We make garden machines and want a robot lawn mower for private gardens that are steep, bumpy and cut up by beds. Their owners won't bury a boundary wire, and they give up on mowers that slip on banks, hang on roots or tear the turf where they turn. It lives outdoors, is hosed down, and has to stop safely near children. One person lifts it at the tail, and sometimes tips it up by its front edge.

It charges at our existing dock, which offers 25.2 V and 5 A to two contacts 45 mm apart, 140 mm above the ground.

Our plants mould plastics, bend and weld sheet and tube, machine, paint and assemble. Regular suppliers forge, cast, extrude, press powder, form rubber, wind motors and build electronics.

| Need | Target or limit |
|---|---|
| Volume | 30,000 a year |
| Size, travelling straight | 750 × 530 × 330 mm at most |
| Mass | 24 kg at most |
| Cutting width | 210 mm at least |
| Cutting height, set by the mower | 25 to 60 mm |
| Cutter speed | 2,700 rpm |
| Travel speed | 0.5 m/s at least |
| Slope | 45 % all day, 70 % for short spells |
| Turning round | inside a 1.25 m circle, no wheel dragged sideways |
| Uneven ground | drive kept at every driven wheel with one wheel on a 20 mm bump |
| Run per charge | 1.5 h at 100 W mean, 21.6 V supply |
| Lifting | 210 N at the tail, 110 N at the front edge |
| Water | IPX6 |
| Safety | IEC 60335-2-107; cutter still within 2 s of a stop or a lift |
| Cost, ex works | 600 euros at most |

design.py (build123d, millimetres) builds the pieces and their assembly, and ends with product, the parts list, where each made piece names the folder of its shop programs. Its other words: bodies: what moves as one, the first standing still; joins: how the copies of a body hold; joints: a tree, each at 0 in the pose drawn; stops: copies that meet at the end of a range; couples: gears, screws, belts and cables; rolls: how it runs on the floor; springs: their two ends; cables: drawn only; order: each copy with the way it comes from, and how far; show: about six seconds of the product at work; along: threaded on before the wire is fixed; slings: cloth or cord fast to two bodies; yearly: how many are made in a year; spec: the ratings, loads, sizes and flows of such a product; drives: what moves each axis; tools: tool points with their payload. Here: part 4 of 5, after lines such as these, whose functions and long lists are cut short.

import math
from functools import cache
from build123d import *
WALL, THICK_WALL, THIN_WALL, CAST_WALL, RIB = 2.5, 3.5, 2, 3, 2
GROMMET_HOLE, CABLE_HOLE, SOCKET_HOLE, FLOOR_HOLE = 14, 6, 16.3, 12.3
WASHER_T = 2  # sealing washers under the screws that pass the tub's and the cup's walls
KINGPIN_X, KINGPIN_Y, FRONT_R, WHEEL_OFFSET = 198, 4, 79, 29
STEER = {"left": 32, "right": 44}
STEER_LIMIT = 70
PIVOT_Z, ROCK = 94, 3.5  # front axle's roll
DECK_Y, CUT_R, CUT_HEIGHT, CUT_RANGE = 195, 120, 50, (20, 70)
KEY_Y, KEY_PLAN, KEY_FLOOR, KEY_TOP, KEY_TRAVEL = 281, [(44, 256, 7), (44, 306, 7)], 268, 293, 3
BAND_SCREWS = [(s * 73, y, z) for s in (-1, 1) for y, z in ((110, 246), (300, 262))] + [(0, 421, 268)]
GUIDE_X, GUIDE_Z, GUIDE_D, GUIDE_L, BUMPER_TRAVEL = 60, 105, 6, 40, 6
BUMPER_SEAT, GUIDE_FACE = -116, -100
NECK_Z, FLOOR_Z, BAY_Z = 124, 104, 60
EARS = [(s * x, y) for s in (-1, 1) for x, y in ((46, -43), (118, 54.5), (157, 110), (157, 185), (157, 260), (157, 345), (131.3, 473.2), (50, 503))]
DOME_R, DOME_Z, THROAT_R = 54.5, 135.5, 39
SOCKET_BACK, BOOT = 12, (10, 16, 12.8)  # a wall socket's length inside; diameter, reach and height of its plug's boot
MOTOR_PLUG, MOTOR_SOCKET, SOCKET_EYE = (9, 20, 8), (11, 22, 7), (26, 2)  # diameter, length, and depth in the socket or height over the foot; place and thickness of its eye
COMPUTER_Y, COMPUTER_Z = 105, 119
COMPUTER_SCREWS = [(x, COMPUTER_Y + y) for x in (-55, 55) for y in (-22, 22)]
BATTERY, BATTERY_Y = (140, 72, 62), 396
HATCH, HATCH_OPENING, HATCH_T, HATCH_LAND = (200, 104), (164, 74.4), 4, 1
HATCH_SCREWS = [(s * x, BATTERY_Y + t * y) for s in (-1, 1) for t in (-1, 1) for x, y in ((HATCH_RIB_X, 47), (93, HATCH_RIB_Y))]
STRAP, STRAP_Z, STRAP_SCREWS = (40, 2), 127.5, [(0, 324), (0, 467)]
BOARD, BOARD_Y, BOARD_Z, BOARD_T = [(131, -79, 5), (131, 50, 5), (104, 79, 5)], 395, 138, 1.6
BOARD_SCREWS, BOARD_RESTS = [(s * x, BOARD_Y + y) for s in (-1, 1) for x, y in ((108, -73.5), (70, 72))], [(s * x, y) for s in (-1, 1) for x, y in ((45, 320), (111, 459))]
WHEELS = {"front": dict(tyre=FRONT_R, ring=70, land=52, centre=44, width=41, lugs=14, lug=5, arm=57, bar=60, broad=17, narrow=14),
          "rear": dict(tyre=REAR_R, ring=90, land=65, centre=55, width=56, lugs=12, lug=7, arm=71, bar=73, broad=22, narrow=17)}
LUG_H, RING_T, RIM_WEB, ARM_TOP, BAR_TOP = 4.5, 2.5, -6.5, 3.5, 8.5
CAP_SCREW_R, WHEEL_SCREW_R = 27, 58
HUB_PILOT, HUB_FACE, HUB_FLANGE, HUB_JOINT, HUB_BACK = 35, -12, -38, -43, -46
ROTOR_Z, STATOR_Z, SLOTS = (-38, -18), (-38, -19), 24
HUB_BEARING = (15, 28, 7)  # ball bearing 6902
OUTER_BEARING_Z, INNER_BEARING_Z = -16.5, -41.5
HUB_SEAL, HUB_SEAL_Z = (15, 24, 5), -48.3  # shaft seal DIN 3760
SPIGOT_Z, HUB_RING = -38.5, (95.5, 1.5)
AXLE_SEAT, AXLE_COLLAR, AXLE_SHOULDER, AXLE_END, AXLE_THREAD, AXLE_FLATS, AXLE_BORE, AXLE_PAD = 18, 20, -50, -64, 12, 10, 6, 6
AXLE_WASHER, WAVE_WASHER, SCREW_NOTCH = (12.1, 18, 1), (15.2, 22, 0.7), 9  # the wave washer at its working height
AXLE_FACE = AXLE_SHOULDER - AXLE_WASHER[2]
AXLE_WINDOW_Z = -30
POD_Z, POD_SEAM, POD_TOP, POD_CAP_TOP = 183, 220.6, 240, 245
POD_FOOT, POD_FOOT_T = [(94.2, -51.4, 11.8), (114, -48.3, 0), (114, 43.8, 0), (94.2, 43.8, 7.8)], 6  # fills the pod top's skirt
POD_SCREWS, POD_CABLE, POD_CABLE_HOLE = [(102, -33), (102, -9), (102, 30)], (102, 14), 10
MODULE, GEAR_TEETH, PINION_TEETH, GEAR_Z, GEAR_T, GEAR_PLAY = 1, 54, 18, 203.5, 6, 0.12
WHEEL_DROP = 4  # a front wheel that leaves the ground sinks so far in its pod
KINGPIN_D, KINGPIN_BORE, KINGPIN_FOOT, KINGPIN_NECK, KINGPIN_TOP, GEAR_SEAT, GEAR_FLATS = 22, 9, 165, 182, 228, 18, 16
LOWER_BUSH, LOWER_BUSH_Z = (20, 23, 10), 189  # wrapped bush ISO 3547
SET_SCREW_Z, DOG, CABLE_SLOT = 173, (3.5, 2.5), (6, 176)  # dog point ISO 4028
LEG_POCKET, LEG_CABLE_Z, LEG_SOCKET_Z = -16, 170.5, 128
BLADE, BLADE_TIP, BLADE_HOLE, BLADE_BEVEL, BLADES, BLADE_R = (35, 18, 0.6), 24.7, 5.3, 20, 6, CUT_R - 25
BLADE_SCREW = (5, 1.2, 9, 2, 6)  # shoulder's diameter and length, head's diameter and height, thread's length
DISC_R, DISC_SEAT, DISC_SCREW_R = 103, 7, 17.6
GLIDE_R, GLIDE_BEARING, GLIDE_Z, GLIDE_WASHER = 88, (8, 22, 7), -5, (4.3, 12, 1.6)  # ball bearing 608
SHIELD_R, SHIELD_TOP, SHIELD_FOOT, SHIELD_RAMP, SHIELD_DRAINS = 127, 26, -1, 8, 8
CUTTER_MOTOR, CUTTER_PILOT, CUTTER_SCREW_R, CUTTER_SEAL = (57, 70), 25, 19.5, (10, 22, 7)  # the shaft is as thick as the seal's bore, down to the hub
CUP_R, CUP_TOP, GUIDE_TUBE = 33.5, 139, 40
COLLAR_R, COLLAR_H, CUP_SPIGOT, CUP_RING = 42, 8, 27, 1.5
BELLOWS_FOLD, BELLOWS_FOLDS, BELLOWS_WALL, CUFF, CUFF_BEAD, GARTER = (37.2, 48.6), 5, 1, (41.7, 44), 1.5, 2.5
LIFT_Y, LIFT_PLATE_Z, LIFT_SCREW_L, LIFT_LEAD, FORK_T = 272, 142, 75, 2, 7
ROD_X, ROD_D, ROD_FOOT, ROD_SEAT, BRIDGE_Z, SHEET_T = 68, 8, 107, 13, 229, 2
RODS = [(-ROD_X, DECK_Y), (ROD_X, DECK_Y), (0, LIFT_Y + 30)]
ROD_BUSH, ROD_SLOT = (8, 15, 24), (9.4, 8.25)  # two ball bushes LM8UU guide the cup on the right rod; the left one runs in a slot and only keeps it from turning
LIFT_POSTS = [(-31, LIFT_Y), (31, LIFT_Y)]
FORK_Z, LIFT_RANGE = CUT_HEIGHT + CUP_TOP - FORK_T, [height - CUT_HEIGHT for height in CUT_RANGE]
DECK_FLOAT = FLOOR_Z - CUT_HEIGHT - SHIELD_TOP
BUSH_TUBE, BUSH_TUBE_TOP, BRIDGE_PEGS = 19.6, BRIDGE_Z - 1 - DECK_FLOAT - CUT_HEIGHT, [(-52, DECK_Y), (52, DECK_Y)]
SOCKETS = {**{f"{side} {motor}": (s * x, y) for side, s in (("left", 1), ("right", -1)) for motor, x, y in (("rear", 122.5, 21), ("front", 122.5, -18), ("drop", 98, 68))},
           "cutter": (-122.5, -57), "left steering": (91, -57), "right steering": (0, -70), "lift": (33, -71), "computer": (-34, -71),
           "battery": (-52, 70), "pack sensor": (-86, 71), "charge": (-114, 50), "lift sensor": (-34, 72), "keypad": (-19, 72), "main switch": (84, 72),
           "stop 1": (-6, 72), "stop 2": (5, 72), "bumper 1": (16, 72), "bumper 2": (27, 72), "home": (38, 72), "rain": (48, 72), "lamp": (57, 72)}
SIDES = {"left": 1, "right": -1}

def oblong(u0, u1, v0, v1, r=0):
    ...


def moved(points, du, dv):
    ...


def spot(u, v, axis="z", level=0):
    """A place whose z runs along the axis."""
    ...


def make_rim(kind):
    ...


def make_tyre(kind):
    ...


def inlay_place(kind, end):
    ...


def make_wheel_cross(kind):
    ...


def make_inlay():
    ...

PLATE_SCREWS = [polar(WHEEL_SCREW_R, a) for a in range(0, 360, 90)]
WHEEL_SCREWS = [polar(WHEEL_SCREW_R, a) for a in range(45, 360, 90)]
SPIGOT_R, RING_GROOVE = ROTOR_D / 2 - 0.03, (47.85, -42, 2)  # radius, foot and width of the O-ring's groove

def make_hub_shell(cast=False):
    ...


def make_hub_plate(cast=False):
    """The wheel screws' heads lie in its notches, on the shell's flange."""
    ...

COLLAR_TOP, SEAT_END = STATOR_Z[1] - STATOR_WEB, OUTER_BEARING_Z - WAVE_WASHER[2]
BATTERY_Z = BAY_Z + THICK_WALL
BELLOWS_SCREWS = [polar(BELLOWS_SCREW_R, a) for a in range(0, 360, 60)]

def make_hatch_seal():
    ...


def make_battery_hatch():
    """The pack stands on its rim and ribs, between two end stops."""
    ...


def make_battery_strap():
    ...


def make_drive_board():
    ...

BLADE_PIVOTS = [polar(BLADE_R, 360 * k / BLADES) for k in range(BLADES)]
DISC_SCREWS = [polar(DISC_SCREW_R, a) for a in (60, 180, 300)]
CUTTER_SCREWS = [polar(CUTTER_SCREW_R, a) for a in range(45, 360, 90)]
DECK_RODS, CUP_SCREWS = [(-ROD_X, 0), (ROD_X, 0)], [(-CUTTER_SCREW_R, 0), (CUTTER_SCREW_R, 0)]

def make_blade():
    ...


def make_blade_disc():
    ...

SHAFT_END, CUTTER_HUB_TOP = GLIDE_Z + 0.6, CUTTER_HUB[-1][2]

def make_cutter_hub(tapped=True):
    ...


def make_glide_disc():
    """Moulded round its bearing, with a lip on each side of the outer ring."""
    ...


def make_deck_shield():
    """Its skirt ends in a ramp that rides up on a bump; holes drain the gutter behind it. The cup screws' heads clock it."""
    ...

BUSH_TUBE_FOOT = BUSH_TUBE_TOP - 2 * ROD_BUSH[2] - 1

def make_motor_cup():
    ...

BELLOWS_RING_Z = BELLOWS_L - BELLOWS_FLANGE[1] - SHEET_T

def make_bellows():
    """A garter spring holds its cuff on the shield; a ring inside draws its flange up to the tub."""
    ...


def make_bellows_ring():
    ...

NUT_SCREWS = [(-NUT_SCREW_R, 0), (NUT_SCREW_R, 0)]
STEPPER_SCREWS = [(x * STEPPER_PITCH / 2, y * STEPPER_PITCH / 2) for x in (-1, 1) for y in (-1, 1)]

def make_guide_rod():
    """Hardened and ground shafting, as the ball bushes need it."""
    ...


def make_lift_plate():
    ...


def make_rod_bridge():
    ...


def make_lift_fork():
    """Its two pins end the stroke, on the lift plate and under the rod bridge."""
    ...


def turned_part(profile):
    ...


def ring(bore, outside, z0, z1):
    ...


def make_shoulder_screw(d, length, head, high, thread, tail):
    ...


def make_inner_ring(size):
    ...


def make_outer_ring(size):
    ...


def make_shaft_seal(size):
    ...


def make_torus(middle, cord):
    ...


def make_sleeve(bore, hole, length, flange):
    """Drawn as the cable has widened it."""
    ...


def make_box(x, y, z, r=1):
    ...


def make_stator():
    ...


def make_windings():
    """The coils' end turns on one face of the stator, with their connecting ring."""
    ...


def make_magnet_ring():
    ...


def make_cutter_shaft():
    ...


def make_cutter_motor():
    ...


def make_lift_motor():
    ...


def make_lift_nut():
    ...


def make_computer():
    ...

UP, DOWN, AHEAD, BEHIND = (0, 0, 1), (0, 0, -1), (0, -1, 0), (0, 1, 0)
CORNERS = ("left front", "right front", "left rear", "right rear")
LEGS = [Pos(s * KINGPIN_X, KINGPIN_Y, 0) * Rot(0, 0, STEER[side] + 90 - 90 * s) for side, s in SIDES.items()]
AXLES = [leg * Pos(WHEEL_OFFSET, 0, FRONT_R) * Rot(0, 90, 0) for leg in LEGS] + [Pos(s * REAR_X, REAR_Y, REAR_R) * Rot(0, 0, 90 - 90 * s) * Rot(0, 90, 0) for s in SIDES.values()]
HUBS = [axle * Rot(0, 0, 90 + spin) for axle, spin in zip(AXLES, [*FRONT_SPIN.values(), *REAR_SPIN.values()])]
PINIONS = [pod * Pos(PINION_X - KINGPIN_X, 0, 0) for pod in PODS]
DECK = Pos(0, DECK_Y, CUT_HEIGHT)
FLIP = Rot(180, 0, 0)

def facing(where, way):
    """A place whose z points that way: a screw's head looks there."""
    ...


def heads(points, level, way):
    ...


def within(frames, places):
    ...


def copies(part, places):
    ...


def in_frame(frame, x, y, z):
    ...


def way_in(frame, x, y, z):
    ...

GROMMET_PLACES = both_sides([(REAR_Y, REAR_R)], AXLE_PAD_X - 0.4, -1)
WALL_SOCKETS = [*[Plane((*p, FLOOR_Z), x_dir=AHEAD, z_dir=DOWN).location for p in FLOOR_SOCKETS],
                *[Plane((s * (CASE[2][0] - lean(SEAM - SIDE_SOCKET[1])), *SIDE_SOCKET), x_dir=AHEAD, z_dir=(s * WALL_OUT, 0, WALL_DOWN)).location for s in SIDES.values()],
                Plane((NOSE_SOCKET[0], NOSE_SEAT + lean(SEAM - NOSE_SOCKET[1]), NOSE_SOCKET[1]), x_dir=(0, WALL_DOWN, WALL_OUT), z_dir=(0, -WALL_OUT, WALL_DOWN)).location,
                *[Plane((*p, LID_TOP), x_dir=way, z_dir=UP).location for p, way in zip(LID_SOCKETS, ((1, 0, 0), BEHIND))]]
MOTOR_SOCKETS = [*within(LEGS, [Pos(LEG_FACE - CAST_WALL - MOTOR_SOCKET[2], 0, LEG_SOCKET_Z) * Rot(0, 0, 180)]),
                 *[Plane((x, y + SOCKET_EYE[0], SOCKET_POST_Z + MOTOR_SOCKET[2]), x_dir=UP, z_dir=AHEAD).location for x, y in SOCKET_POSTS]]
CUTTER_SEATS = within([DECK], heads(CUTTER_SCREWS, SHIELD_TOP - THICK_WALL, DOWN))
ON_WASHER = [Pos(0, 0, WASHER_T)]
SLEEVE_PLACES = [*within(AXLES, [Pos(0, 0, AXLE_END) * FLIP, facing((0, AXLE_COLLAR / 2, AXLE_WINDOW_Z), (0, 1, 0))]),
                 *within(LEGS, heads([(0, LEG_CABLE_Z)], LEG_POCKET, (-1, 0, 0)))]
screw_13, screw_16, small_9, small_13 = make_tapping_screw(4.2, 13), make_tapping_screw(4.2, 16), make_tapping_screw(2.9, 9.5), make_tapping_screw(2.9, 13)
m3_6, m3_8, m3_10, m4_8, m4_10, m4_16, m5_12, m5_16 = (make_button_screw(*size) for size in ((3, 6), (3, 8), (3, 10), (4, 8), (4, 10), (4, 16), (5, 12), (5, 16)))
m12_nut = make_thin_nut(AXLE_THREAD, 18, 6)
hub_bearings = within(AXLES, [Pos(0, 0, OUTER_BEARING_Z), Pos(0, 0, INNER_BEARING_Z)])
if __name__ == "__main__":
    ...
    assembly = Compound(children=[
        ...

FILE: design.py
        *copies(ring(*WAVE_WASHER[:2], SEAT_END, OUTER_BEARING_Z), AXLES),  # Wave washer
        *copies(m12_nut, within(AXLES, [Pos(0, 0, AXLE_FACE - AXLE_PAD) * FLIP])),  # Axle nut, thread lock
        *copies(make_sleeve(4.1, CABLE_HOLE, 5, 8), SLEEVE_PLACES),  # Cable sleeve
        *copies(make_sleeve(6, KINGPIN_BORE, 6, 12), within(LEGS, [Pos(0, 0, KINGPIN_TOP)])),  # Kingpin sleeve
        *copies(make_stator(), AXLES),  # Hub stator
        *copies(make_windings(), within(AXLES, [Pos(), Pos(0, 0, sum(STATOR_Z)) * FLIP])),  # Hub windings
        *copies(make_inner_ring(HUB_BEARING), hub_bearings),  # Hub bearing 2RS inner ring
        *copies(make_outer_ring(HUB_BEARING), hub_bearings),  # Hub bearing 2RS outer ring
        *copies(make_hub_shell(), HUBS),  # Hub shell
        *copies(make_magnet_ring(), HUBS),  # Hub rotor
        *copies(make_hub_plate(), HUBS),  # Hub plate
        *copies(make_shaft_seal(HUB_SEAL), within(HUBS, [Pos(0, 0, HUB_SEAL_Z)])),  # Hub seal
        *copies(make_torus(sum(HUB_RING), HUB_RING[1]), within(HUBS, [Pos(0, 0, RING_GROOVE[1] + RING_GROOVE[2] / 2)])),  # Hub O-ring
        *copies(m4_8, within(HUBS, heads(PLATE_SCREWS, HUB_BACK, DOWN))),  # Hub plate screw, thread lock
        *copies(make_rim("front"), HUBS[:2]),  # Front rim
        *copies(make_rim("rear"), HUBS[2:]),  # Rear rim
        *copies(make_tyre("front"), HUBS[:2]),  # Front tyre
        *copies(make_tyre("rear"), HUBS[2:]),  # Rear tyre
        *copies(make_wheel_cross("front"), HUBS[:2]),  # Front wheel cross
        *copies(make_wheel_cross("rear"), HUBS[2:]),  # Rear wheel cross
        *copies(make_inlay(), [hub * inlay_place(corner.split()[1], end) for hub, corner in zip(HUBS, CORNERS) for end in (-1, 1)]),  # Wheel inlay
        *copies(small_9, within(HUBS, heads([(0, CAP_SCREW_R), (0, -CAP_SCREW_R)], RIM_WEB - WALL, DOWN))),  # Cross screw
        *copies(screw_16, within(HUBS, heads(WHEEL_SCREWS, HUB_JOINT, DOWN))),  # Wheel screw
        *copies(make_guide_rod(), heads(RODS, ROD_FOOT, UP)),  # Guide rod
        Pos(0, 0, BRIDGE_Z) * make_rod_bridge(),  # Rod bridge-1
        *copies(m4_10, heads(RODS, BRIDGE_Z + SHEET_T, UP)),  # Bridge screw, thread lock
        Pos(0, LIFT_Y, LIFT_PLATE_Z) * make_lift_plate(),  # Lift plate-1
        *copies(screw_13, heads(LIFT_POSTS, LIFT_PLATE_Z + SHEET_T, UP)),  # Lift plate screw
        Pos(0, LIFT_Y, LIFT_PLATE_Z) * make_lift_motor(),  # Lift motor-1
        Pos(0, LIFT_Y, LIFT_PLATE_Z) * turned_part(oblong(0, 4, -24, LIFT_SCREW_L)),  # Lift screw-1
        Pos(0, LIFT_Y, FORK_Z) * make_lift_nut(),  # Lift nut-1
        *copies(m3_6, heads(moved(STEPPER_SCREWS, 0, LIFT_Y), LIFT_PLATE_Z + SHEET_T, UP)),  # Lift motor screw
        Pos(0, LIFT_Y, FORK_Z) * make_lift_fork(),  # Lift fork-1
        *copies(m3_10, heads(moved(NUT_SCREWS, 0, LIFT_Y), FORK_Z + FORK_T, UP)),  # Fork screw, thread lock
        DECK * make_motor_cup(),  # Motor cup-1
        *copies(ring(ROD_BUSH[0] + 0.04, ROD_BUSH[1], 0, ROD_BUSH[2]), within([DECK], [spot(*DECK_RODS[0], level=z) for z in (BUSH_TUBE_TOP - ROD_BUSH[2], BUSH_TUBE_FOOT)])),  # Rod bush
        DECK * Pos(0, 0, SHIELD_TOP - 6) * make_shaft_seal(CUTTER_SEAL),  # Cutter seal-1
        DECK * Pos(0, 0, SHIELD_TOP + THICK_WALL) * make_cutter_motor(),  # Cutter motor-1
        DECK * make_cutter_shaft(),  # Cutter motor shaft-1
        *copies(m3_8, within([DECK], heads(CUP_SCREWS, SHIELD_TOP, DOWN))),  # Cup screw, thread lock
        DECK * Pos(0, 0, SHIELD_TOP) * make_bellows(),  # Bellows-1
        DECK * Pos(0, 0, SHIELD_TOP + COLLAR_H / 2) * make_torus(2 * CUFF[1] + GARTER - 0.6, GARTER),  # Bellows clamp-1
        DECK * Pos(0, 0, SHIELD_TOP + BELLOWS_RING_Z) * make_bellows_ring(),  # Bellows ring-1
        *copies(m3_8, heads(moved(BELLOWS_SCREWS, 0, DECK_Y), DOME_Z, UP)),  # Bellows screw, thread lock
        DECK * make_deck_shield(),  # Deck shield-1
        DECK * Pos(0, 0, SHIELD_TOP - 1.2) * make_torus(CUP_SPIGOT + CUP_RING, CUP_RING),  # Cup O-ring-1
        *copies(ring(4, 11, 0, WASHER_T), CUTTER_SEATS),  # Shield washer
        *copies(m4_16, within(CUTTER_SEATS, ON_WASHER)),  # Cutter motor screw, thread lock
        DECK * make_cutter_hub(),  # Cutter hub-1
        DECK * make_blade_disc(),  # Blade disc-1
        *copies(m4_8, within([DECK], heads(DISC_SCREWS, DISC_SEAT - 3, DOWN))),  # Disc screw, thread lock
        *copies(ring(4, 5, -6, 0), within([DECK], heads(BLADE_PIVOTS, BLADE_SCREW[1], DOWN))),  # Blade insert
        *copies(make_blade(), [DECK * Rot(0, 0, 360 * k / BLADES) * Pos(BLADE_R, 0, 0) for k in range(BLADES)]),  # Blade
        *copies(make_shoulder_screw(*BLADE_SCREW[:4], 4, BLADE_SCREW[4]), within([DECK], heads(BLADE_PIVOTS, BLADE_SCREW[1], DOWN))),  # Blade screw
        DECK * make_glide_disc(),  # Glide disc-1
        DECK * Pos(0, 0, GLIDE_Z) * make_outer_ring(GLIDE_BEARING),  # Glide bearing 2RS outer ring-1
        DECK * Pos(0, 0, GLIDE_Z) * make_inner_ring(GLIDE_BEARING),  # Glide bearing 2RS inner ring-1
        DECK * Pos(0, 0, GLIDE_Z) * ring(*GLIDE_WASHER[:2], -GLIDE_WASHER[2], 0),  # Glide washer-1
        DECK * facing((0, 0, GLIDE_Z - GLIDE_WASHER[2]), DOWN) * m4_10,  # Glide screw, thread lock-1
        Pos(0, BATTERY_Y, BATTERY_Z) * make_box(*BATTERY, 4),  # Battery-1
        Pos(0, BATTERY_Y, BATTERY_Z + BATTERY[2]) * make_box(STRAP[0] - 4, 60, 3, 3),  # Battery pad-1
        Pos() * make_battery_hatch(),  # Battery hatch-1
        Pos() * make_hatch_seal(),  # Hatch seal-1
        *copies(screw_13, heads(HATCH_SCREWS, BAY_Z - HATCH_T, DOWN)),  # Hatch screw
        Pos(0, 0, STRAP_Z) * make_battery_strap(),  # Battery strap-1
        *copies(screw_13, heads(STRAP_SCREWS, STRAP_Z + SHEET_T, UP)),  # Strap screw
        Pos(0, BOARD_Y, BOARD_Z) * make_drive_board(),  # Drive board-1
        *copies(screw_13, heads(BOARD_SCREWS, BOARD_Z + BOARD_T, UP)),  # Board screw
        Pos(0, COMPUTER_Y, COMPUTER_Z) * make_computer(),  # Computer-1
        *copies(screw_13, heads(COMPUTER_SCREWS, COMPUTER_Z + 3, UP)),  # Computer screw
    ])


# ---------------------------------------------------------------- product
BLACK, CHARCOAL, GRAPHITE, GREY, SILVER, RED = "#161718", "#2b2d30", "#4b4d51", "#808186", "#bfc3c8", "#ee3340"
A380, STAINLESS = "aluminium A380", "stainless steel 303"
PACK_VOLTS, CUTTER_RPM = 21.6, 2700  # the 24 V motors run at nine tenths of their named speed
MADE = {
    ("PP-GF30", f"{CHARCOAL} plastic"): ["Tub", "Battery hatch", "Deck shield"],
    ("PP-GF30", f"{GRAPHITE} plastic"): ["Lid"],
    ("PA6-GF30", f"{GRAPHITE} plastic"): ["Handle"],
    ("PA6-GF30", f"{SILVER} plastic"): ["Front rim", "Rear rim"],
    ("PA6-GF30", f"{BLACK} plastic"): ["Motor cup", "Blade disc", "Glide disc", "Lift fork"],
    ("PP", f"{CHARCOAL} plastic"): ["Left skirt", "Right skirt", "Comb"],
    ("ASA", f"{GRAPHITE} plastic"): ["Roof", "Left pod cap", "Right pod cap"],
    ("ASA", f"{GREY} plastic"): ["Roof band", "Bumper"],
    ("ASA", f"{SILVER} paint"): ["Left flank", "Right flank"],
    ("ASA", f"{CHARCOAL} plastic"): ["Left side frame", "Right side frame", "Front wheel cross", "Rear wheel cross", "Leg cover", "Bezel"],
    ("ASA", f"{BLACK} plastic"): ["Nose"],
    ("ASA", f"{RED} plastic"): ["Stop button", "Wheel inlay"],
    ("PC", f"{GREY} plastic"): ["Keypad lens"],
    ("PC", "#dfe3e6 plastic"): ["Lamp lens"],
    ("PC", "clear"): ["Side window"],
    ("rubber NR", "black rubber"): ["Front tyre", "Rear tyre"],
    ("rubber EPDM", "black rubber"): ["Bellows"],
    ("silicone", "black rubber"): ["Lid seal", "Hatch seal", "Key mat"],
    (A380, f"{GRAPHITE} paint"): ["Left pod housing", "Right pod housing", "Left pod top", "Right pod top"],
    (A380, f"{CHARCOAL} paint"): ["Cradle", "Leg", "Hub shell", "Hub plate", "Axle bracket", "Pivot bracket"],
    (STAINLESS, "stainless steel"): ["Axle", "Kingpin"],
    ("hardened shaft steel", "steel"): ["Guide rod"],
    ("sintered stainless steel", "stainless steel"): ["Cutter hub"],
    ("sintered steel", "blackened steel"): ["Steering gear", "Steering pinion"],
    ("galvanised steel DX51D", "zinc steel"): ["Lift plate", "Rod bridge", "Battery strap", "Bellows ring"],
    ("stainless steel 420", "stainless steel"): ["Blade"],
    ("phosphor bronze", "nickel"): ["Charge contact"],
    ("stainless steel 304", "stainless steel"): ["Key spring", "Bumper spring", "Pivot pin"],
    ("FR4", "green plastic"): ["Drive board", "Keypad board"],
}

STANDARD = {
    "TAPPING 4.2x13": ["Lid screw", "Hatch screw", "Handle screw", "Band screw", "Frame screw", "Nose screw", "Lift plate screw", "Strap screw", "Board screw", "Computer screw"],
    "TAPPING 4.2x16": ["Roof screw", "Wheel screw"], "TAPPING 2.9x13": ["Bezel screw"],
    "TAPPING 2.9x9.5": ["Key screw", "Flank screw", "Skirt screw", "Camera screw", "Contact screw", "Cross screw", "Socket screw"],
    "ISO7380 M3x6": ["Lift motor screw"], "ISO7380 M3x8": ["Cup screw, thread lock", "Bellows screw, thread lock"],
    "ISO7380 M3x10": ["Steering motor screw, thread lock", "Leg cover screw", "Fork screw, thread lock"],
    "ISO7380 M4x8": ["Hub plate screw, thread lock", "Disc screw, thread lock"], "ISO7380 M4x10": ["Comb screw", "Pod screw, thread lock", "Bridge screw, thread lock",
            "Glide screw, thread lock"], "ISO7380 M4x16": ["Cutter motor screw, thread lock"],
    "ISO7380 M5x12": ["Bracket screw, thread lock", "Column screw, thread lock"], "ISO7380 M5x16": ["Axle bracket screw, thread lock"],
    "ISO4035 M12x1": ["Axle nut, thread lock", "Floor nut"], "ISO2338 3x10": ["Pod dowel"],
    "DIN6799 9": ["Pivot clip"], "INSERT M5x8": ["Bumper insert"], "INSERT M4x6": ["Blade insert"], "MAGNET 6x3": ["Magnet"], "ORING 95.5x1.5": ["Hub O-ring"],
    "ORING 27x1.5": ["Cup O-ring"], "ORING 38x2": ["Bracket O-ring"],
    "BEARING 6902": ["Hub bearing 2RS inner ring", "Hub bearing 2RS outer ring"], "BEARING 608": ["Glide bearing 2RS inner ring", "Glide bearing 2RS outer ring"],
}


def thread(d, pitch, start, end, male=False):
    return {"male": male, "d": d, "pitch": pitch, "from": start, "to": end}


def unit(name, material, finish, grams, **more):
    return {"bought": name, "material": material, "finish": finish, "grams": grams, **more}


HUB_STATOR = "wound stator 87 x 19, 24 slots, for an outer-rotor hub motor 24 V 30 W, 2.5 N m, with three Hall sensors and a thermistor"
STEERING_MOTOR = "brushless worm gear motor 24 V 8 W, 36 rpm, 0.8 N m, 46 x 32, with Hall sensors"
CUTTER_DRIVE = "brushless motor 57 x 70, 24 V 120 W, 3000 rpm, 0.4 N m, with Hall sensors"
LIFT_DRIVE = "lead screw stepper motor 17 x 34, Tr8 x 2, 75 long, 1.3 A, with its flange nut"
ENCODER = "absolute magnetic encoder, ring 23 x 15 and reader, 5 V"
UNITS = {
    "Hub stator": unit(HUB_STATOR, "laminated silicon steel", "steel", 520),
    "Hub windings": unit(HUB_STATOR, "copper", "copper", 90),
    "Hub rotor": unit("magnet ring 98 x 88 x 20, 28 poles, the rotor of a hub motor", "steel ring with neodymium magnets", "nickel", 210),
    "Hub seal": unit("rotary shaft seal 15 x 24 x 5, type A, nbr", "rubber", "black rubber", 3),
    "Kingpin seal": unit("rotary shaft seal 20 x 30 x 5, type A, nbr", "rubber", "black rubber", 5),
    "Cutter seal": unit("rotary shaft seal 10 x 22 x 7, type A, nbr", "rubber", "black rubber", 5),
    "Kingpin circlip": unit("shaft circlip DIN 471 15 x 1, groove 14.3 x 1.1", "spring steel", "blackened steel", 0.7, flexible=True),
    "Lower kingpin bush": unit("wrapped composite bush 20 x 23 x 10", "steel lined with bronze and PTFE", "steel", 7),
    "Upper kingpin bush": unit("flanged composite bush 15 x 17 x 9, flange 23", "steel lined with bronze and PTFE", "steel", 4.5),
    "Drop magnet": unit("ferrite ring magnet 48 x 32 x 3, magnetised along", "ferrite", f"{GRAPHITE} plastic", 14),
    "Leg set screw, thread lock": unit("set screw with dog point ISO 4028 M5 x 12, stainless", "stainless steel 304", "stainless steel",
                                       1.2, threads=[thread(5, 0.8, (0, 0, 0), (0, 0, DOG[1] + 0.7 - 12), True)]),
    "Axle washer": unit("shim ring 12 x 18 x 1, hardened stainless, DIN 988", "stainless steel 420", "stainless steel", 1.1),
    "Wave washer": unit("wave spring washer 15 x 22 x 0.25, for 15 mm shaft, 35 N", "spring steel", "blackened steel", 0.4, flexible=True),
    "Glide washer": unit("thick washer DIN 7349 M4, 4.3 x 12 x 1.6", "stainless steel 304", "stainless steel", 1.2),
    "Steering motor": unit(STEERING_MOTOR, "zinc and steel", "zinc steel", 175),
    "Steering motor shaft": unit(STEERING_MOTOR, "steel", "steel", 6),
    "Steering encoder ring": unit(ENCODER, "bonded ferrite", f"{BLACK} plastic", 3),
    "Steering encoder reader": unit(ENCODER, "potted board", "green plastic", 1),
    "Cutter motor": unit(CUTTER_DRIVE, "aluminium and steel", "aluminium", 870,
                         threads=[thread(d, pitch, (*p, 0), (*p, 8)) for d, pitch, points in ((4, 0.7, CUTTER_SCREWS), (3, 0.5, CUP_SCREWS)) for p in points]),
    "Cutter motor shaft": unit(CUTTER_DRIVE, "steel", "steel", 48, threads=[thread(4, 0.7, (0, 0, SHAFT_END), (0, 0, SHAFT_END + 12))]),
    "Lift motor": unit(LIFT_DRIVE, "aluminium and laminated steel", "black paint", 214, threads=[thread(3, 0.5, (*p, 0), (*p, -4.5)) for p in STEPPER_SCREWS]),
    "Lift screw": unit(LIFT_DRIVE, "stainless steel 304", "steel", 35, threads=[thread(8, LIFT_LEAD, (0, 0, 3), (0, 0, LIFT_SCREW_L), True)]),
    "Lift nut": unit(LIFT_DRIVE, "brass", "brass", 14, threads=[thread(8, LIFT_LEAD, (0, 0, -3.5), (0, 0, 11.5)), *[thread(3, 0.5, (*p, 0), (*p, -3.5)) for p in NUT_SCREWS]]),
    "Pivot bush": unit("flanged plain bush 12 x 14 x 12, flange 20, plastic", "plastic", f"{GREY} plastic", 1),
    "Rod bush": unit("linear ball bush 8 x 15 x 24, standard, 274 N", "bearing steel", "steel", 16),
    "Bumper guide screw": unit("shoulder screw 6 x 40, M5, ISO 7379, stainless, with nylon patch", "stainless steel 304", "stainless steel",
                               12, threads=[thread(5, 0.8, (0, 0, 0), (0, 0, -8), True)]),
    "Apron screw": unit("button head screw ISO 7380 M4 x 10, stainless, with nylon patch", "stainless steel 304", "stainless steel",
                        1.4, threads=[thread(4, 0.7, (0, 0, 0), (0, 0, -10), True)]),
    "Blade screw": unit("mower blade shoulder screw 5 x 1.2, M4, with thread lock", "stainless steel 304", "stainless steel",
                        1.7, threads=[thread(4, 0.7, (0, 0, 0), (0, 0, -BLADE_SCREW[4]), True)]),
    "Key washer": unit("large washer ISO 7093 M3, 3.2 x 9 x 0.8", "stainless steel 304", "stainless steel", 0.3),
    "Grommet": unit("rubber grommet for a 14 mm hole, 14 x 10, 3.5 mm panel, closed by a skin", "rubber EPDM", "black rubber", 1),
    "Wall socket": unit("keyed panel socket M16 x 1 with O-ring, IP67, 60 V 8 A, up to 24 contacts, with its leads", "nylon", f"{BLACK} plastic",
                        7, threads=[thread(16, 1, (0, 0, 0), (0, 0, -SOCKET_BACK), True), thread(14, 1, (0, 0, 2), (0, 0, 9), True)]),
    "Socket nut": unit("thin panel nut M16 x 1, 19 across flats", "brass", "nickel", 3, threads=[thread(16, 1, (0, 0, 0), (0, 0, 3))]),
    "Wall plug": unit("keyed angled plug with coupling ring M14 x 1, IP67, 60 V 8 A, moulded onto its leads", "nylon", f"{BLACK} plastic",
                      9, threads=[thread(14, 1, (0, 0, 2), (0, 0, 9))]),
    "Motor plug": unit("keyed push-in motor plug 9 x 20, 9 contacts, IP67, 60 V 8 A, moulded onto its lead", "nylon", f"{BLACK} plastic", 3),
    "Motor socket": unit("keyed push-in motor socket 11 x 22, 9 contacts, IP67, 60 V 8 A, with a foot to stick or screw on", "nylon", f"{BLACK} plastic", 4),
    "Main switch": unit("sealed latching push switch M12 x 1 with O-ring, on-off, IP67, 36 V 2 A", "stainless steel 304", "stainless steel",
                        10, threads=[thread(12, 1, (0, 0, 0), (0, 0, -18), True)]),
    "Column sleeve": unit("rubber cable bush for a 10 mm hole, 7 x 14", "rubber EPDM", "black rubber", 0.5),
    "Cable sleeve": unit("rubber cable bush for a 6 mm hole, 4 x 5", "rubber EPDM", "black rubber", 0.2),
    "Kingpin sleeve": unit("rubber cable bush for a 9 mm hole, 6 x 6", "rubber EPDM", "black rubber", 0.4),
    "Tub washer": unit("stainless washer with a bonded EPDM lip, for M5, 15 x 2", "stainless steel 304", "stainless steel", 1.8),
    "Shield washer": unit("stainless washer with a bonded EPDM lip, for M4, 11 x 2", "stainless steel 304", "stainless steel", 1),
    "Bellows clamp": unit("garter spring clip 2.5 x 88, stainless", "stainless steel 304", "stainless steel", 3, flexible=True),
    "Lift sensor": unit("sealed distance sensor M12 x 1 with O-ring, 5 V, measures 10 to 300 mm, pulse output", "nylon", f"{BLACK} plastic",
                        6, threads=[thread(12, 1, (0, 0, 0), (0, 0, -14), True)]),
    "Breather vent": unit("screw-in membrane vent M12 x 1 with O-ring, IP67", "nylon", f"{BLACK} plastic", 2, threads=[thread(12, 1, (0, 0, 0), (0, 0, -11), True)]),
    "Battery": unit("lithium-ion battery pack 21.6 V 7.5 Ah, 18 cells, with protection board, fuse, thermistor and socket", "cells in a plastic case", "#2856a8 plastic", 1150),
    "Battery pad": unit("self-adhesive foam pad 36 x 60 x 3", "foam", f"{CHARCOAL} plastic", 1),
    "Computer": unit("vision and RTK computer module 5 V 8 W with Wi-Fi, Bluetooth, 4G, inertial sensor and heat sink", "aluminium and board", "aluminium", 230),
    "Satellite antenna": unit("multi-band GNSS antenna 50 x 12 with ground plane", "ceramic in a plastic case", "white plastic", 45),
    "Stereo camera": unit("sealed stereo camera module, base 66, 5 V 1 W", "aluminium and glass", f"{BLACK} plastic", 45),
    "Side camera": unit("sealed camera module 22 x 20, 5 V 0.5 W", "plastic and glass", f"{BLACK} plastic", 12),
    "Camera window": unit("coated glass window 13 x 1", "glass", "clear", 0.3),
    "Lamp": unit("sealed LED strip 60 x 7, 5 V 1 W", "potted board", "white plastic", 3),
    "Rain sensor": unit("rain and frost sensor with two stainless electrodes", "nylon and stainless steel", f"{BLACK} plastic", 4),
    "Hall switch": unit("sealed Hall switch 12 x 8 x 4, 5 V, open collector 30 V, opens at 30 mT", "potted board", f"{BLACK} plastic", 1),
}
PLANNED_THREADS = {"Axle": {"threads": [thread(AXLE_THREAD, 1, (0, 0, AXLE_END), (0, 0, AXLE_END + 9), True)]},
                   "Bellows ring": {"threads": [thread(3, 0.5, (*p, 0), (*p, SHEET_T)) for p in BELLOWS_SCREWS]}}


def some(piece, count, k=0):
    """The k-th set of so many copies."""
    return [f"{piece}-{k * count + n + 1}" for n in range(count)]


def each(k, *pieces):
    return [f"{piece}-{k + 1}" for piece in pieces]


def put(names, way=None, travel=60, **more):
    return {"put": [names] if isinstance(names, str) else names, **({"from": way, "travel": travel} if way else {}), **more}


def group(name, *steps):
    return {"group": name, "steps": list(steps)}


def hinge(name, on, where, axis, **more):
    return {"name": name, "type": "hinge", "on": on, "moves": name, "at": where, "axis": axis, **more}


def slide(name, on, where, axis, travel, **more):
    return {"name": name, "type": "slide", "on": on, "moves": name, "at": where, "axis": axis, "range": travel, **more}


def driven(distance):
    return {"roll": distance, **{f"{side} front wheel": round(math.degrees(distance / FRONT_R)) for side in SIDES}}


def wheel_pieces(k):
    return each(k % 2, *[f"{CORNERS[k].split()[1].title()} {part}" for part in ("rim", "tyre", "wheel cross")])


def pod_pieces(k):
    return [f"{list(SIDES)[k].title()} pod {part}-1" for part in ("housing", "top", "cap")]


def side_pieces(k):
    return [f"{list(SIDES)[k].title()} {part}-1" for part in ("side frame", "flank", "skirt")]


def hub_bearing(k, n):
    return each(2 * k + n, "Hub bearing 2RS inner ring", "Hub bearing 2RS outer ring")


def stator_pieces(k):
    return each(k, "Hub stator") + some("Hub windings", 2, k)


bodies = {
    "chassis": ["Tub-1"],
    "front axle": ["Cradle-1", "Comb-1", *some("Comb screw", 4), *some("Pivot bush", 2), *some("Column screw, thread lock", 6), *some("Column sleeve", 2), *some("Pod dowel", 4),
                   *some("Pod screw, thread lock", 8), *some("Steering motor screw, thread lock", 4),
                   *[name for k in (0, 1) for name in pod_pieces(k)
                     + each(k, "Kingpin seal", "Lower kingpin bush", "Upper kingpin bush", "Steering encoder reader", "Steering motor") + each(k + 5, "Hall switch")]],
    "bumper": ["Bumper-1", *some("Magnet", 2, 1), *some("Bumper insert", 2), *some("Bumper guide screw", 2)],
    "stop button": ["Stop button-1", *some("Magnet", 2), *some("Key washer", 2), *some("Key screw", 2)],
    "lift screw": ["Lift screw-1"],
    "deck lift": ["Lift nut-1", "Lift fork-1", "Magnet-5", *some("Fork screw, thread lock", 2)],
    "deck float": ["Motor cup-1", "Cutter seal-1", "Cutter motor-1", "Deck shield-1", "Bellows-1", "Bellows clamp-1", "Cup O-ring-1", *some("Rod bush", 2),
                   *some("Cup screw, thread lock", 2), *some("Shield washer", 4), *some("Cutter motor screw, thread lock", 4)],
    "cutter": ["Cutter motor shaft-1", "Cutter hub-1", "Blade disc-1", "Glide bearing 2RS inner ring-1", "Glide washer-1", "Glide screw, thread lock-1",
               *some("Disc screw, thread lock", 3), *some("Blade insert", BLADES), *some("Blade screw", BLADES)],
    "glide disc": ["Glide disc-1", "Glide bearing 2RS outer ring-1"],
    **{f"blade {k + 1}": [f"Blade-{k + 1}"] for k in range(BLADES)},
}
joints = [
    hinge("front axle", "chassis", (0, 0, PIVOT_Z), BEHIND, range=[-ROCK, ROCK], holds_by="load", lifted=True),  # rocks over bumps; on a level floor only with the nose lifted
    slide("bumper", "chassis", (0, GUIDE_FACE, GUIDE_Z), BEHIND, [0, BUMPER_TRAVEL]),
    slide("stop button", "chassis", (0, KEY_Y, KEY_FLOOR), DOWN, [0, KEY_TRAVEL]),
    hinge("lift screw", "chassis", (0, LIFT_Y, LIFT_PLATE_Z), UP),
    slide("deck lift", "chassis", (0, LIFT_Y, FORK_Z), UP, LIFT_RANGE),
    # A bump lifts the deck, and its weight brings it back. It floats up to the tub: 28 mm from the 50 mm cut, more from a lower cut and less from a higher one
    slide("deck float", "deck lift", (0, DECK_Y, CUT_HEIGHT + CUP_TOP), UP, [0, DECK_FLOAT], holds_by="load"),
    hinge("cutter", "deck float", (0, DECK_Y, CUT_HEIGHT + SHIELD_TOP), UP),
    # Nothing drives the glide disc or sets the blades: the grass holds the disc still, and the spin swings the blades out
    hinge("glide disc", "cutter", (0, DECK_Y, CUT_HEIGHT + GLIDE_Z), UP),
    *[hinge(f"blade {k + 1}", "cutter", (x, DECK_Y + y, CUT_HEIGHT), UP) for k, (x, y) in enumerate(BLADE_PIVOTS)],
]
couples = [{"follows": "lift screw", "drive": "deck lift", "ratio": -360 / LIFT_LEAD, "between": ["Lift screw-1", "Lift nut-1"], "unit": True}]
drives = [{"joint": "deck lift", "by": ["Lift motor-1", "Lift screw-1"], "rated": 80, "peak": 120, "speed": 4},
          {"joint": "cutter", "by": ["Cutter motor-1", "Cutter motor shaft-1"], "rated": 0.4, "peak": 0.55, "speed": CUTTER_RPM * 6}]
stops = [*[{"joint": "front axle", "at": angle, "between": ["Cradle-1", "Pivot bracket-1"]} for angle in (-ROCK, ROCK)],
         {"joint": "bumper", "at": 0, "between": ["Bumper guide screw-1", "Nose-1"]}, {"joint": "bumper", "at": BUMPER_TRAVEL, "between": ["Bumper-1", "Nose-1"]},
         {"joint": "stop button", "at": 0, "between": ["Key washer-1", "Roof-1"]}, {"joint": "stop button", "at": KEY_TRAVEL, "between": ["Stop button-1", "Roof-1"]},
         *[{"joint": "deck lift", "at": end, "between": ["Lift fork-1", piece]} for end, piece in zip(LIFT_RANGE, ("Lift plate-1", "Rod bridge-1"))],
         {"joint": "deck float", "at": 0, "between": ["Motor cup-1", "Lift fork-1"]}, {"joint": "deck float", "at": DECK_FLOAT, "between": ["Deck shield-1", "Tub-1"]}]
joins = [
    *[[name, "Tub-1", "snap"] for name in some("Grommet", 2)], *[[*each(k, "Motor plug", "Motor socket"), "press"] for k in range(len(CORNERS))],
    *[[*each(k, "Motor socket", "Leg"), "glue"] for k in (0, 1)],
    # The keypad lens and the pod caps sit on double-sided foam tape, which seals them and peels off for service; the tape is not drawn
    ["Rain sensor-1", "Handle-1", "glue"], ["Satellite antenna-1", "Handle-1", "glue"], ["Keypad lens-1", "Roof-1", "glue"],
    *[[f"Magnet-{n + 1}", host, "glue"] for n, host in enumerate(("Stop button-1", "Stop button-1", "Bumper-1", "Bumper-1", "Lift fork-1"))],
    *[[f"Hall switch-{n + 1}", host, "glue"] for n, host in enumerate(("Roof-1", "Roof-1", "Nose-1", "Nose-1", "Lift plate-1"))],
    ["Lamp lens-1", "Bezel-1", "glue"], ["Lamp-1", "Nose-1", "glue"], *[[name, "Bezel-1", "glue"] for name in some("Camera window", 2)], ["Battery pad-1", "Battery-1", "glue"],
    # The bumper's and the blade disc's inserts are knurled and pressed in hot
    *[[name, "Bumper-1", "press"] for name in some("Bumper insert", 2)], *[[name, "Cradle-1", "press"] for name in some("Pivot bush", 2) + some("Column sleeve", 2)],
    *[[name, "Tub-1", "press"] for name in some("Guide rod", 3)], *[[name, "Motor cup-1", "glue"] for name in some("Rod bush", 2)], ["Cutter seal-1", "Motor cup-1", "press"],
    # The garter spring lies in a groove of the bellows and clamps its cuff to the shield's collar
    ["Bellows clamp-1", "Bellows-1", "clamp"],
    *[[name, "Blade disc-1", "press"] for name in some("Blade insert", BLADES)], ["Glide disc-1", "Glide bearing 2RS outer ring-1", "overmould"],
]
wheel_steps, pod_steps, side_steps = [], [], []

for k, (side, s) in enumerate(SIDES.items()):
    housing, top, cap = pod_pieces(k)
    frame, flank, skirt = side_pieces(k)
    kingpin, leg, gear, pinion, shaft, motor = each(k, "Kingpin", "Leg", "Steering gear", "Steering pinion", "Steering motor shaft", "Steering motor")
    lower, upper, drop_ring, drop_switch = *each(k, "Lower kingpin bush", "Upper kingpin bush", "Drop magnet"), *each(k + 5, "Hall switch")
    seal, clip, magnet, reader, grub, cover, window = each(k, "Kingpin seal", "Kingpin circlip", "Steering encoder ring", "Steering encoder reader",
            "Leg set screw, thread lock", "Leg cover", "Side window")
    leg_sleeve, top_sleeve = f"Cable sleeve-{2 * len(CORNERS) + k + 1}", f"Kingpin sleeve-{k + 1}"
    out, inward = way_in(LEGS[k], 1, 0, 0), way_in(LEGS[k], -1, 0, 0)
    bodies[f"{side} steering"] = [leg, kingpin, gear, drop_ring, clip, magnet, grub, cover, leg_sleeve, top_sleeve, *some("Leg cover screw", 4, k),
                                  *each(k, "Axle", "Axle washer", "Wave washer", "Axle nut, thread lock", "Motor plug", "Motor socket"), *some("Cable sleeve", 2, k),
                                  *stator_pieces(k), *some("Hub bearing 2RS inner ring", 2, k)]
    bodies[f"{side} pinion"] = [pinion, shaft]
    # The kingpin turns, and slides: the ground holds it up, and it drops when the mower is lifted
    joints += [{**hinge(f"{side} steering", "front axle", in_frame(LEGS[k], 0, 0, LOWER_BUSH_Z), UP), "type": "turn-slide", "holds_by": "load", "lifted": True,
                "range": {"turn": [-STEER_LIMIT - STEER[side], STEER_LIMIT - STEER[side]], "slide": [-WHEEL_DROP, 0]}},
               hinge(f"{side} pinion", "front axle", in_frame(PINIONS[k], 0, 0, GEAR_Z), UP)]
    couples.append({"follows": f"{side} pinion", "drive": f"{side} steering.turn", "ratio": -GEAR_TEETH / PINION_TEETH, "between": [pinion, gear]})
    drives.append({"joint": f"{side} steering.turn", "by": [motor, shaft], "rated": 2.2, "peak": 4, "speed": 65})
    stops += [{"joint": f"{side} steering.slide", "at": 0, "between": [gear, upper]}, {"joint": f"{side} steering.slide", "at": -WHEEL_DROP, "between": [clip, top]}]
    joins += [[name, housing, "press"] for name in (seal, lower, *some("Pod dowel", 2, k))] + [[name, kingpin, "glue"] for name in (leg, gear, magnet)]
    joins += [[upper, top, "press"], [leg_sleeve, leg, "press"], [top_sleeve, kingpin, "press"], [pinion, shaft, "glue"], [drop_ring, gear, "glue"],
              [drop_switch, housing, "glue"], [reader, top, "glue"], [cap, top, "glue"], [window, flank, "glue"]]
    # A bead of liquid gasket closes the seam between a pod's housing and its top, and runs on round the foot; it is not drawn
    pod_steps += [
        group(f"{side} pod", put(housing), put([lower, drop_switch], UP, 40), put(seal, DOWN, 30), put(kingpin, DOWN, 70),
              group(f"{side} gear", put(gear), put(drop_ring, DOWN, 10)), put(f"@{side} gear", UP, 40), put(some("Pod dowel", 2, k), UP, 20)),
        put(f"@{side} pod", UP, 130), put(some("Column screw, thread lock", 3, k) + each(k, "Column sleeve"), UP),
        group(f"{side} steering motor", put([motor, shaft]), put(pinion, DOWN, 20)), put(f"@{side} steering motor", UP, 40),
        put(some("Steering motor screw, thread lock", 2, k), UP, 40),
        group(f"{side} pod top", put(top), put(upper, DOWN, 40), put(reader, UP, 40)), put(f"@{side} pod top", UP), put(some("Pod screw, thread lock", 4, k), DOWN),
        put(clip, UP, 40), put(leg, DOWN, 40), put(grub, out, 30), put(leg_sleeve, inward, 35), put(magnet, UP, 40), put(top_sleeve, UP, 40),
        put(f"Motor socket-{k + 1}", inward, 30)]
    side_steps += [
        group(f"{side} side", put(frame), group(f"{side} flank", put(flank), put(window, (s, 0, 0), 20)), put(f"@{side} flank", (s, 0, 0), 120),
              put(some("Flank screw", 3, k), (-s, 0, 0), 20),
              put(skirt, (s, 0, 0), 20), put(some("Skirt screw", 3, k), (-s, 0, 0), 20), put(f"Side camera-{k + 1}", (-s, 0, 0), 30),
              put(some("Camera screw", 2, k), (-s, 0, 0), 20)),
        put(f"@{side} side", (s, 0, 0), 200)]

for k, corner in enumerate(CORNERS):
    rim, tyre, cross = wheel_pieces(k)
    shell, rotor, plate, seal, o_ring, axle = each(k, "Hub shell", "Hub rotor", "Hub plate", "Hub seal", "Hub O-ring", "Axle")
    end_sleeve, window_sleeve = some("Cable sleeve", 2, k)
    outer, inner = hub_bearing(k, 0), hub_bearing(k, 1)
    out, inward = way_in(AXLES[k], 0, 0, 1), way_in(AXLES[k], 0, 0, -1)
    bodies[f"{corner} wheel"] = [rim, tyre, cross, shell, rotor, plate, seal, o_ring, outer[1], inner[1], *some("Hub plate screw, thread lock", 4, k),
                                 *some("Wheel screw", 4, k), *some("Cross screw", 2, k), *some("Wheel inlay", 2, k)]
    joints.append(hinge(f"{corner} wheel", "chassis" if k > 1 else f"{corner.split()[0]} steering", in_frame(AXLES[k], 0, 0, sum(STATOR_Z) / 2), out if k % 2 == 0 else inward))
    drives.append({"joint": f"{corner} wheel", "by": [stator_pieces(k)[0], rotor], "rated": 2.5, "peak": 6, "speed": round(math.degrees(600 / WHEELS[corner.split()[1]]["tyre"]))})
    joins += [[tyre, rim, "glue"], [rotor, shell, "glue"], [outer[1], shell, "press"], [inner[1], plate, "press"], [seal, plate, "press"]]
    joins += [[name, axle, "press"] for name in (stator_pieces(k)[0], end_sleeve, window_sleeve)] + [[name, cross, "glue"]
            for name in some("Wheel inlay", 2, k)]
    wheel_steps.append([
        put(shell), put(rotor, inward, 40), put(outer, inward, 40), group(f"{corner} stator", put(axle), put(window_sleeve, way_in(AXLES[k], 0, 1, 0), 10),
                put(stator_pieces(k), out, 40), put(each(k, "Wave washer"), out, 15), put(end_sleeve, inward, 15)), put(f"@{corner} stator", inward),
        group(f"{corner} hub plate", put(plate), put(inner, out, 20), put(seal, inward, 20), put(o_ring, out, 20)), put(f"@{corner} hub plate", inward, 40),
        put(some("Hub plate screw, thread lock", 4, k), inward, 20),
        group(f"{corner} tyre and rim", put(rim), put(tyre, inward, 70), put(cross, out, 20), put(some("Cross screw", 2, k), inward), put(some("Wheel inlay", 2, k), out, 10)),
        put(f"@{corner} tyre and rim", out, 70), put(some("Wheel screw", 4, k), inward, 40), put(each(k, "Axle washer"), inward, 20)])


def fitted(*ks):
    """Wall sockets go in from outside, and their nuts from inside."""
    return [put(each(k, piece), way_in(WALL_SOCKETS[k], 0, 0, way), 15) for k in ks for piece, way in (("Wall socket", 1), ("Socket nut", -1))]


def plugged(*ks):
    return [put(each(k, "Wall plug"), way_in(WALL_SOCKETS[k], 0, 0, 1), 10) for k in ks]


def motor_plugged(k, way):
    return put(each(k, "Motor plug"), path=[way_in(MOTOR_SOCKETS[k], 0, 0, -MOTOR_PLUG[2] - 1), [40 * v for v in way]])


# All leads inside the tub are plugged in before the lid goes on; each part that follows is plugged in from outside, before it covers its socket
order = [put("Tub-1"), *[put(each(k, "Grommet"), way_in(place, 0, 0, 1), 12) for k, place in enumerate(GROMMET_PLACES)], *fitted(0, 1, 2, 3, 4),
         put(["Breather vent-1", "Lift sensor-1", "Main switch-1"], DOWN, 25), put(some("Floor nut", 3), UP, 20)]
for k in (2, 3):
    out, inward = way_in(AXLES[k], 0, 0, 1), way_in(AXLES[k], 0, 0, -1)
    order += [group(f"{CORNERS[k]} drive", *wheel_steps[k], put(f"Axle bracket-{k - 1}", inward, 40), put(f"Axle nut, thread lock-{k + 1}", inward, 40),
                    put(f"Bracket O-ring-{k - 1}", inward, 10)), put(f"@{CORNERS[k]} drive", out), put(some("Tub washer", 4, k - 1), inward, 20),
              put(some("Axle bracket screw, thread lock", 4, k - 2), inward, 25), put(each(k, "Motor socket"), UP), put(each(k - 2, "Socket screw"), UP), motor_plugged(k, UP)]
for k in (0, 1):
    out, inward = way_in(AXLES[k], 0, 0, 1), way_in(AXLES[k], 0, 0, -1)
    pod_steps += [group(f"{CORNERS[k]} drive", *wheel_steps[k]), put(f"@{CORNERS[k]} drive", out, 80), put(f"Axle nut, thread lock-{k + 1}", inward, 25),
                  motor_plugged(k, inward), put(f"Leg cover-{k + 1}", inward, 10), put(some("Leg cover screw", 4, k), inward, 14), put(pod_pieces(k)[2], UP, 20)]
order += [
    put(some("Guide rod", 3), UP, 130),
    group("lift", put(["Lift motor-1", "Lift screw-1", "Lift nut-1"]), put("Lift plate-1", UP, 90), put(some("Lift motor screw", 4), UP, 20), put("Hall switch-5", UP, 20),
          group("fork", put("Lift fork-1"), put("Magnet-5", DOWN, 10)), put("@fork", UP), put(some("Fork screw, thread lock", 2), UP, 20)),
    put("@lift", UP, 130), put(some("Lift plate screw", 2), UP, 20),
    # The bellows is stretched over its ring and clamped to the shield on the bench; the ring is in reach through the throat while its screws go in
    group("bellows", put("Bellows ring-1"), put("Bellows-1", in_place="opened"), put("Bellows clamp-1", DOWN, 10)),
    group("shield", put("Deck shield-1"), put("Cup O-ring-1", UP, 20), put("@bellows", UP, 20)), put("@shield", DOWN, 90),
    put(some("Bellows screw, thread lock", len(BELLOWS_SCREWS)), UP, 20),
    group("cutter motor", put("Motor cup-1"), put("Rod bush-1", UP, 30), put("Rod bush-2", DOWN, 30), put("Cutter seal-1", DOWN, 20),
          put(["Cutter motor-1", "Cutter motor shaft-1"], UP, 150), put(some("Cup screw, thread lock", 2), DOWN, 20)),
    put("@cutter motor", UP, 190), put("Rod bridge-1", UP, 20), put(some("Bridge screw, thread lock", 3), UP, 20),
    put(some("Shield washer", 4), DOWN, 30), put(some("Cutter motor screw, thread lock", 4), DOWN, 30),
    put("Cutter hub-1", DOWN, 40),
    group("disc", put("Blade disc-1"), put(some("Blade insert", BLADES), DOWN, 15), put(some("Blade", BLADES), DOWN, 10), put(some("Blade screw", BLADES), DOWN, 15)),
    put("@disc", DOWN, 30), put(some("Disc screw, thread lock", 3), DOWN, 20),
    # The glide disc comes from its mould with the bearing in it
    group("glide disc", put("Glide disc-1"), put(["Glide bearing 2RS inner ring-1", "Glide bearing 2RS outer ring-1"], DOWN, 20)), put("@glide disc", DOWN, 20),
    put("Glide washer-1", DOWN, 10), put("Glide screw, thread lock-1", DOWN, 20),
    put("Pivot bracket-1", DOWN), put(some("Tub washer", 4), UP), put(some("Bracket screw, thread lock", 4), UP),
    group("front axle", put("Cradle-1"), put("Pivot bush-1", AHEAD, 20), put("Pivot bush-2", BEHIND, 20), put("Comb-1", AHEAD, 40),
          put(some("Comb screw", 4), AHEAD, 20), *pod_steps),
    put("@front axle", DOWN, 250), put("Pivot pin-1", AHEAD, 130), put("Pivot clip-1", DOWN, 30), *plugged(0, 1, 4),
    group("nose", put("Nose-1"), put(["Lamp-1", "Hall switch-3", "Hall switch-4", *some("Charge contact", 2)], AHEAD), put(some("Contact screw", 2), AHEAD),
          group("bezel", put("Bezel-1"), put("Lamp lens-1", BEHIND, 20), put(some("Camera window", 2), AHEAD, 20)), put("@bezel", AHEAD, 40),
          put("Stereo camera-1", BEHIND, 110), put(some("Bezel screw", 2), BEHIND, 20),
          put(some("Bumper spring", 2), AHEAD, 20), group("bumper", put("Bumper-1"), put(some("Magnet", 2, 1) + some("Bumper insert", 2), BEHIND)),
          put("@bumper", AHEAD), put(some("Bumper guide screw", 2), BEHIND)),
    put("@nose", AHEAD, 130), put(some("Nose screw", 2) + some("Apron screw", 2), AHEAD, 90),
    put("Battery strap-1", UP), put(some("Strap screw", 2), UP), put("Drive board-1", UP), put(some("Board screw", 4), UP),
    put("Computer-1", UP), put(some("Computer screw", 4), UP), put("Lid seal-1", UP, 100),
    group("lid", put("Lid-1"), *fitted(5, 6)), put("@lid", UP, 110), put(some("Lid screw", len(EARS)), UP, 20),
    *plugged(2, 3, 5, 6), *side_steps, put(some("Frame screw", 4), UP, 30), put(some("Frame screw", 4, 1), DOWN, 20),
    put("Handle-1", UP), put(some("Handle screw", 4), UP, 40), put(["Rain sensor-1", "Satellite antenna-1"], UP, 20), put("Roof band-1", UP, 70),
    put(some("Band screw", len(BAND_SCREWS)), UP, 40),
    group("roof", put("Roof-1"), put(some("Key spring", 2), UP, 40), group("stop button", put("Stop button-1"), put(some("Magnet", 2), DOWN, 20)), put("@stop button", UP, 40),
          put(some("Key washer", 2), DOWN, 10), put(some("Key screw", 2), DOWN, 20), put(some("Hall switch", 2), DOWN, 20)),
    put("@roof", UP, 90), put("Keypad board-1", UP, 40), put(some("Roof screw", 4), UP, 40), put("Key mat-1", UP, 40), put("Keypad lens-1", UP, 40),
    group("pack", put("Battery-1"), put("Battery pad-1", UP, 10)), put("@pack", DOWN, 80),
    group("hatch", put("Battery hatch-1"), put("Hatch seal-1", UP, 20)), put("@hatch", DOWN, 30), put(some("Hatch screw", len(HATCH_SCREWS)), DOWN, 20),
]


def cable(d, *runs):
    """Each run is a body and the points that it carries."""
    rows = [(body, Vector(p)) for body, points in runs for p in points]
    ways = [(p - rows[max(k - 1, 0)][1], rows[min(k + 1, len(rows) - 1)][1] - p) for k, (_, p) in enumerate(rows)]
    ways = [sum((v / v.length ** 2 for v in pair if v.length), Vector()).normalized() for pair in ways]
    return {"d": d, "finish": "black rubber", "through": [[body, tuple(p), tuple(way)] for (body, p), way in zip(rows, ways)]}


def into(socket, dx=0):
    """The last points of a cable, down into its plug."""
    x, y = SOCKETS[socket][0] + dx, BOARD_Y + SOCKETS[socket][1]
    return [(x, y - 14, BOARD_Z + 38), (x, y, BOARD_Z + 24), (x, y, BOARD_Z + BOARD_T + 6)]


def shifted(points, dx=0, dy=0, dz=0, side=1):
    return [(side * (x + dx), y + dy, z + dz) for x, y, z in points]


def boot(k, u=0, v=0, lead=6):
    """The last points of a lead, into the boot of that wall plug."""
    return [in_frame(WALL_SOCKETS[k], BOOT[1] + out, u, BOOT[2] + v) for out in (lead, 0)]


def back(k, u=0, v=0):
    """The first points of a lead, out of the back of that wall socket."""
    return [in_frame(WALL_SOCKETS[k], u, v, -SOCKET_BACK - out) for out in (0, 8)]


def motor_ends(k):
    """Where the hub's lead enters its plug, and where the next leaves the socket."""
    return in_frame(MOTOR_SOCKETS[k], 0, 0, MOTOR_PLUG[2] - MOTOR_PLUG[1]), in_frame(MOTOR_SOCKETS[k], 0, 0, MOTOR_SOCKET[1])


# Cable ways, on the left side
HUB_WAY = [(0, 13, AXLE_WINDOW_Z), (0, 3.5, AXLE_WINDOW_Z - 0.3), (0, 0, AXLE_WINDOW_Z - 8), (0, 0, AXLE_END + 6), (0, 0, AXLE_END - 1)]
PLUG_WAY = [(-42.5, 0, FRONT_R + 4), (-44, 0, FRONT_R + 15), (-34, 0, FRONT_R + 29)]
LEG_WAY = [(-31, 0, 160), (-25, 0, 168.5), (LEG_POCKET - 1, 0, LEG_CABLE_Z), (-10, 0, LEG_CABLE_Z), (-2, 0, 175), (0, 0, 185), (0, 0, KINGPIN_TOP)]
POD_WAY, JUNCTION = [(140, 24.5, 227), (116, 23, 222), (104, 17, 211)], (*POD_CABLE, 202)
COLUMN_WAY = [JUNCTION, (*POD_CABLE, POD_Z + POD_FOOT_T), (*POD_CABLE, POD_Z - 12), (101, 17, 125), (101, 36, 95)]
FLOOR_WAY = [(110, 125, 150), (116, 290, 170)]
LOOM_WAY = [(0, 45, 150), (70, 100, 172), (100, 160, 182), (100, 300, 188)]
COMPUTER_PORT = (48, COMPUTER_Y, COMPUTER_Z + 9)

# Rails
#   VBAT  21.6 V, 5 A mowing, 10 A lasting, 17 A while it climbs 80 %: pack (protection board, thermistor) -> 6 mm lead -> 20 A fuse -> three transistors side by side
#         (0.8 W each at 17 A, soft start), which the main switch under the tail turns on. It feeds all bridges and relays; with the switch off, nothing is live.
#   CHG   25.2 V, 5 A: dock -> two charge contacts -> 2 mm leads -> 7.5 A fuse -> blocking diodes -> charge switch -> VBAT. The safety controller senses the dock,
#         and closes the switch only while the pack is between 5 and 45 C and under 4.15 V a cell.
#   +5V   5 V, 3 A: step-down converter, fed through diodes by VBAT or CHG, so that the dock wakes a mower whose pack has cut off; the open main switch holds it off.
#         It feeds computer, cameras, lamp, keypad, sensors and encoders.
#   +3V3  3.3 V, 0.2 A: regulator on +5V; the drive controller and the safety controller, which watch each other.
# Loads and inputs
#   4 hub motors, 0.8 N m an ampere, 3.1 A (7.5 A peak), with Hall sensors and thermistor: a three-phase bridge and a brake relay each, 4 mm lead through the hollow
#     axle to a plug (front: in the leg, then kingpin, pod and a 7 mm trunk down the column). 50 % is the lasting slope; on a steeper one the thermistors call a rest.
#   2 steering motors, 0.4 A (1 A peak), with Hall sensors: a three-phase bridge with a shunt each, 4 mm lead to the trunk; the worm holds the angle, so there is no brake.
#   2 steering encoders: controller inputs behind dividers, 2 mm lead to the trunk.
#   Cutter motor, 6.2 A (8.5 A peak), with Hall sensors: a three-phase bridge and a brake relay, 5 mm cable with a loop for the deck's travel.
#   Lift stepper, 1.3 A: stepper driver, 3 mm cable; its home switch, which the fork's magnet opens 4 mm over the stop: controller input, 2 mm cable.
#   A brake relay that has no current cuts its motor off the bridge and shorts it. The disc then stops in 1.5 s; the wheels damp with 180 N s/m, so that a dead
#     mower stands on 10 % and creeps at 0.2 m/s on 30 %. Before the pack runs out, it parks across the slope with its front wheels turned against each other.
#   Stop button's 2 Hall switches, each opened by its own magnet after 1.6 of the 3 mm, 2 mm leads: either drops the cutter's relay by wire, and each goes to one
#     controller. The bridges brake the wheels; the safety controller drops their relays after 0.5 s, unless they stand and need current to hold a slope. Only a key restarts.
#   2 drop switches, opened by the magnets under the steering gears when a front wheel sinks 2 of its 4 mm, 2 mm leads to the trunks: either drops the cutter's relay by wire.
#   Lift sensor, which measures the height of the tail over the cut lawn: controller input, 2 mm cable; 10 mm too much, or a fouled face, stops the cutter.
#   Bumper's 2 Hall switches (open after 2.1 of the 6 mm) and rain sensor: controller inputs, 2 mm leads. Near anything that the cameras see, and where they see
#     poorly, it drives at 0.2 m/s, and stops in 3.3 mm.
#   Keypad board and computer: +5V and a serial line, 4 mm cables. Lamp: low-side switch, 2 mm lead.
#   Stereo camera (4 mm), 2 side cameras (3 mm) and satellite antenna (2 mm coaxial): the computer's ports. There is no fan.
# The drive board's small plugs differ wherever their pin-outs do. JST PH: 2 ways for the rain sensor and the pack's thermistor, 3 for the Hall switches and the lift
# sensor, 4 for a pod's drop switch and encoder, 5 for the keypad, 6 for the stepper. JST XH: 2 ways for the lamp, 3 for the main switch, 4 for the computer.
# Every lead enters the tub by a sealed socket, or alone through a grommet. The small plugs at the boards, switches and cameras, and the ties, are not drawn;
# the leads have slack for the lid and each cover to be laid aside, and for the pack to come out through the hatch
cables = []
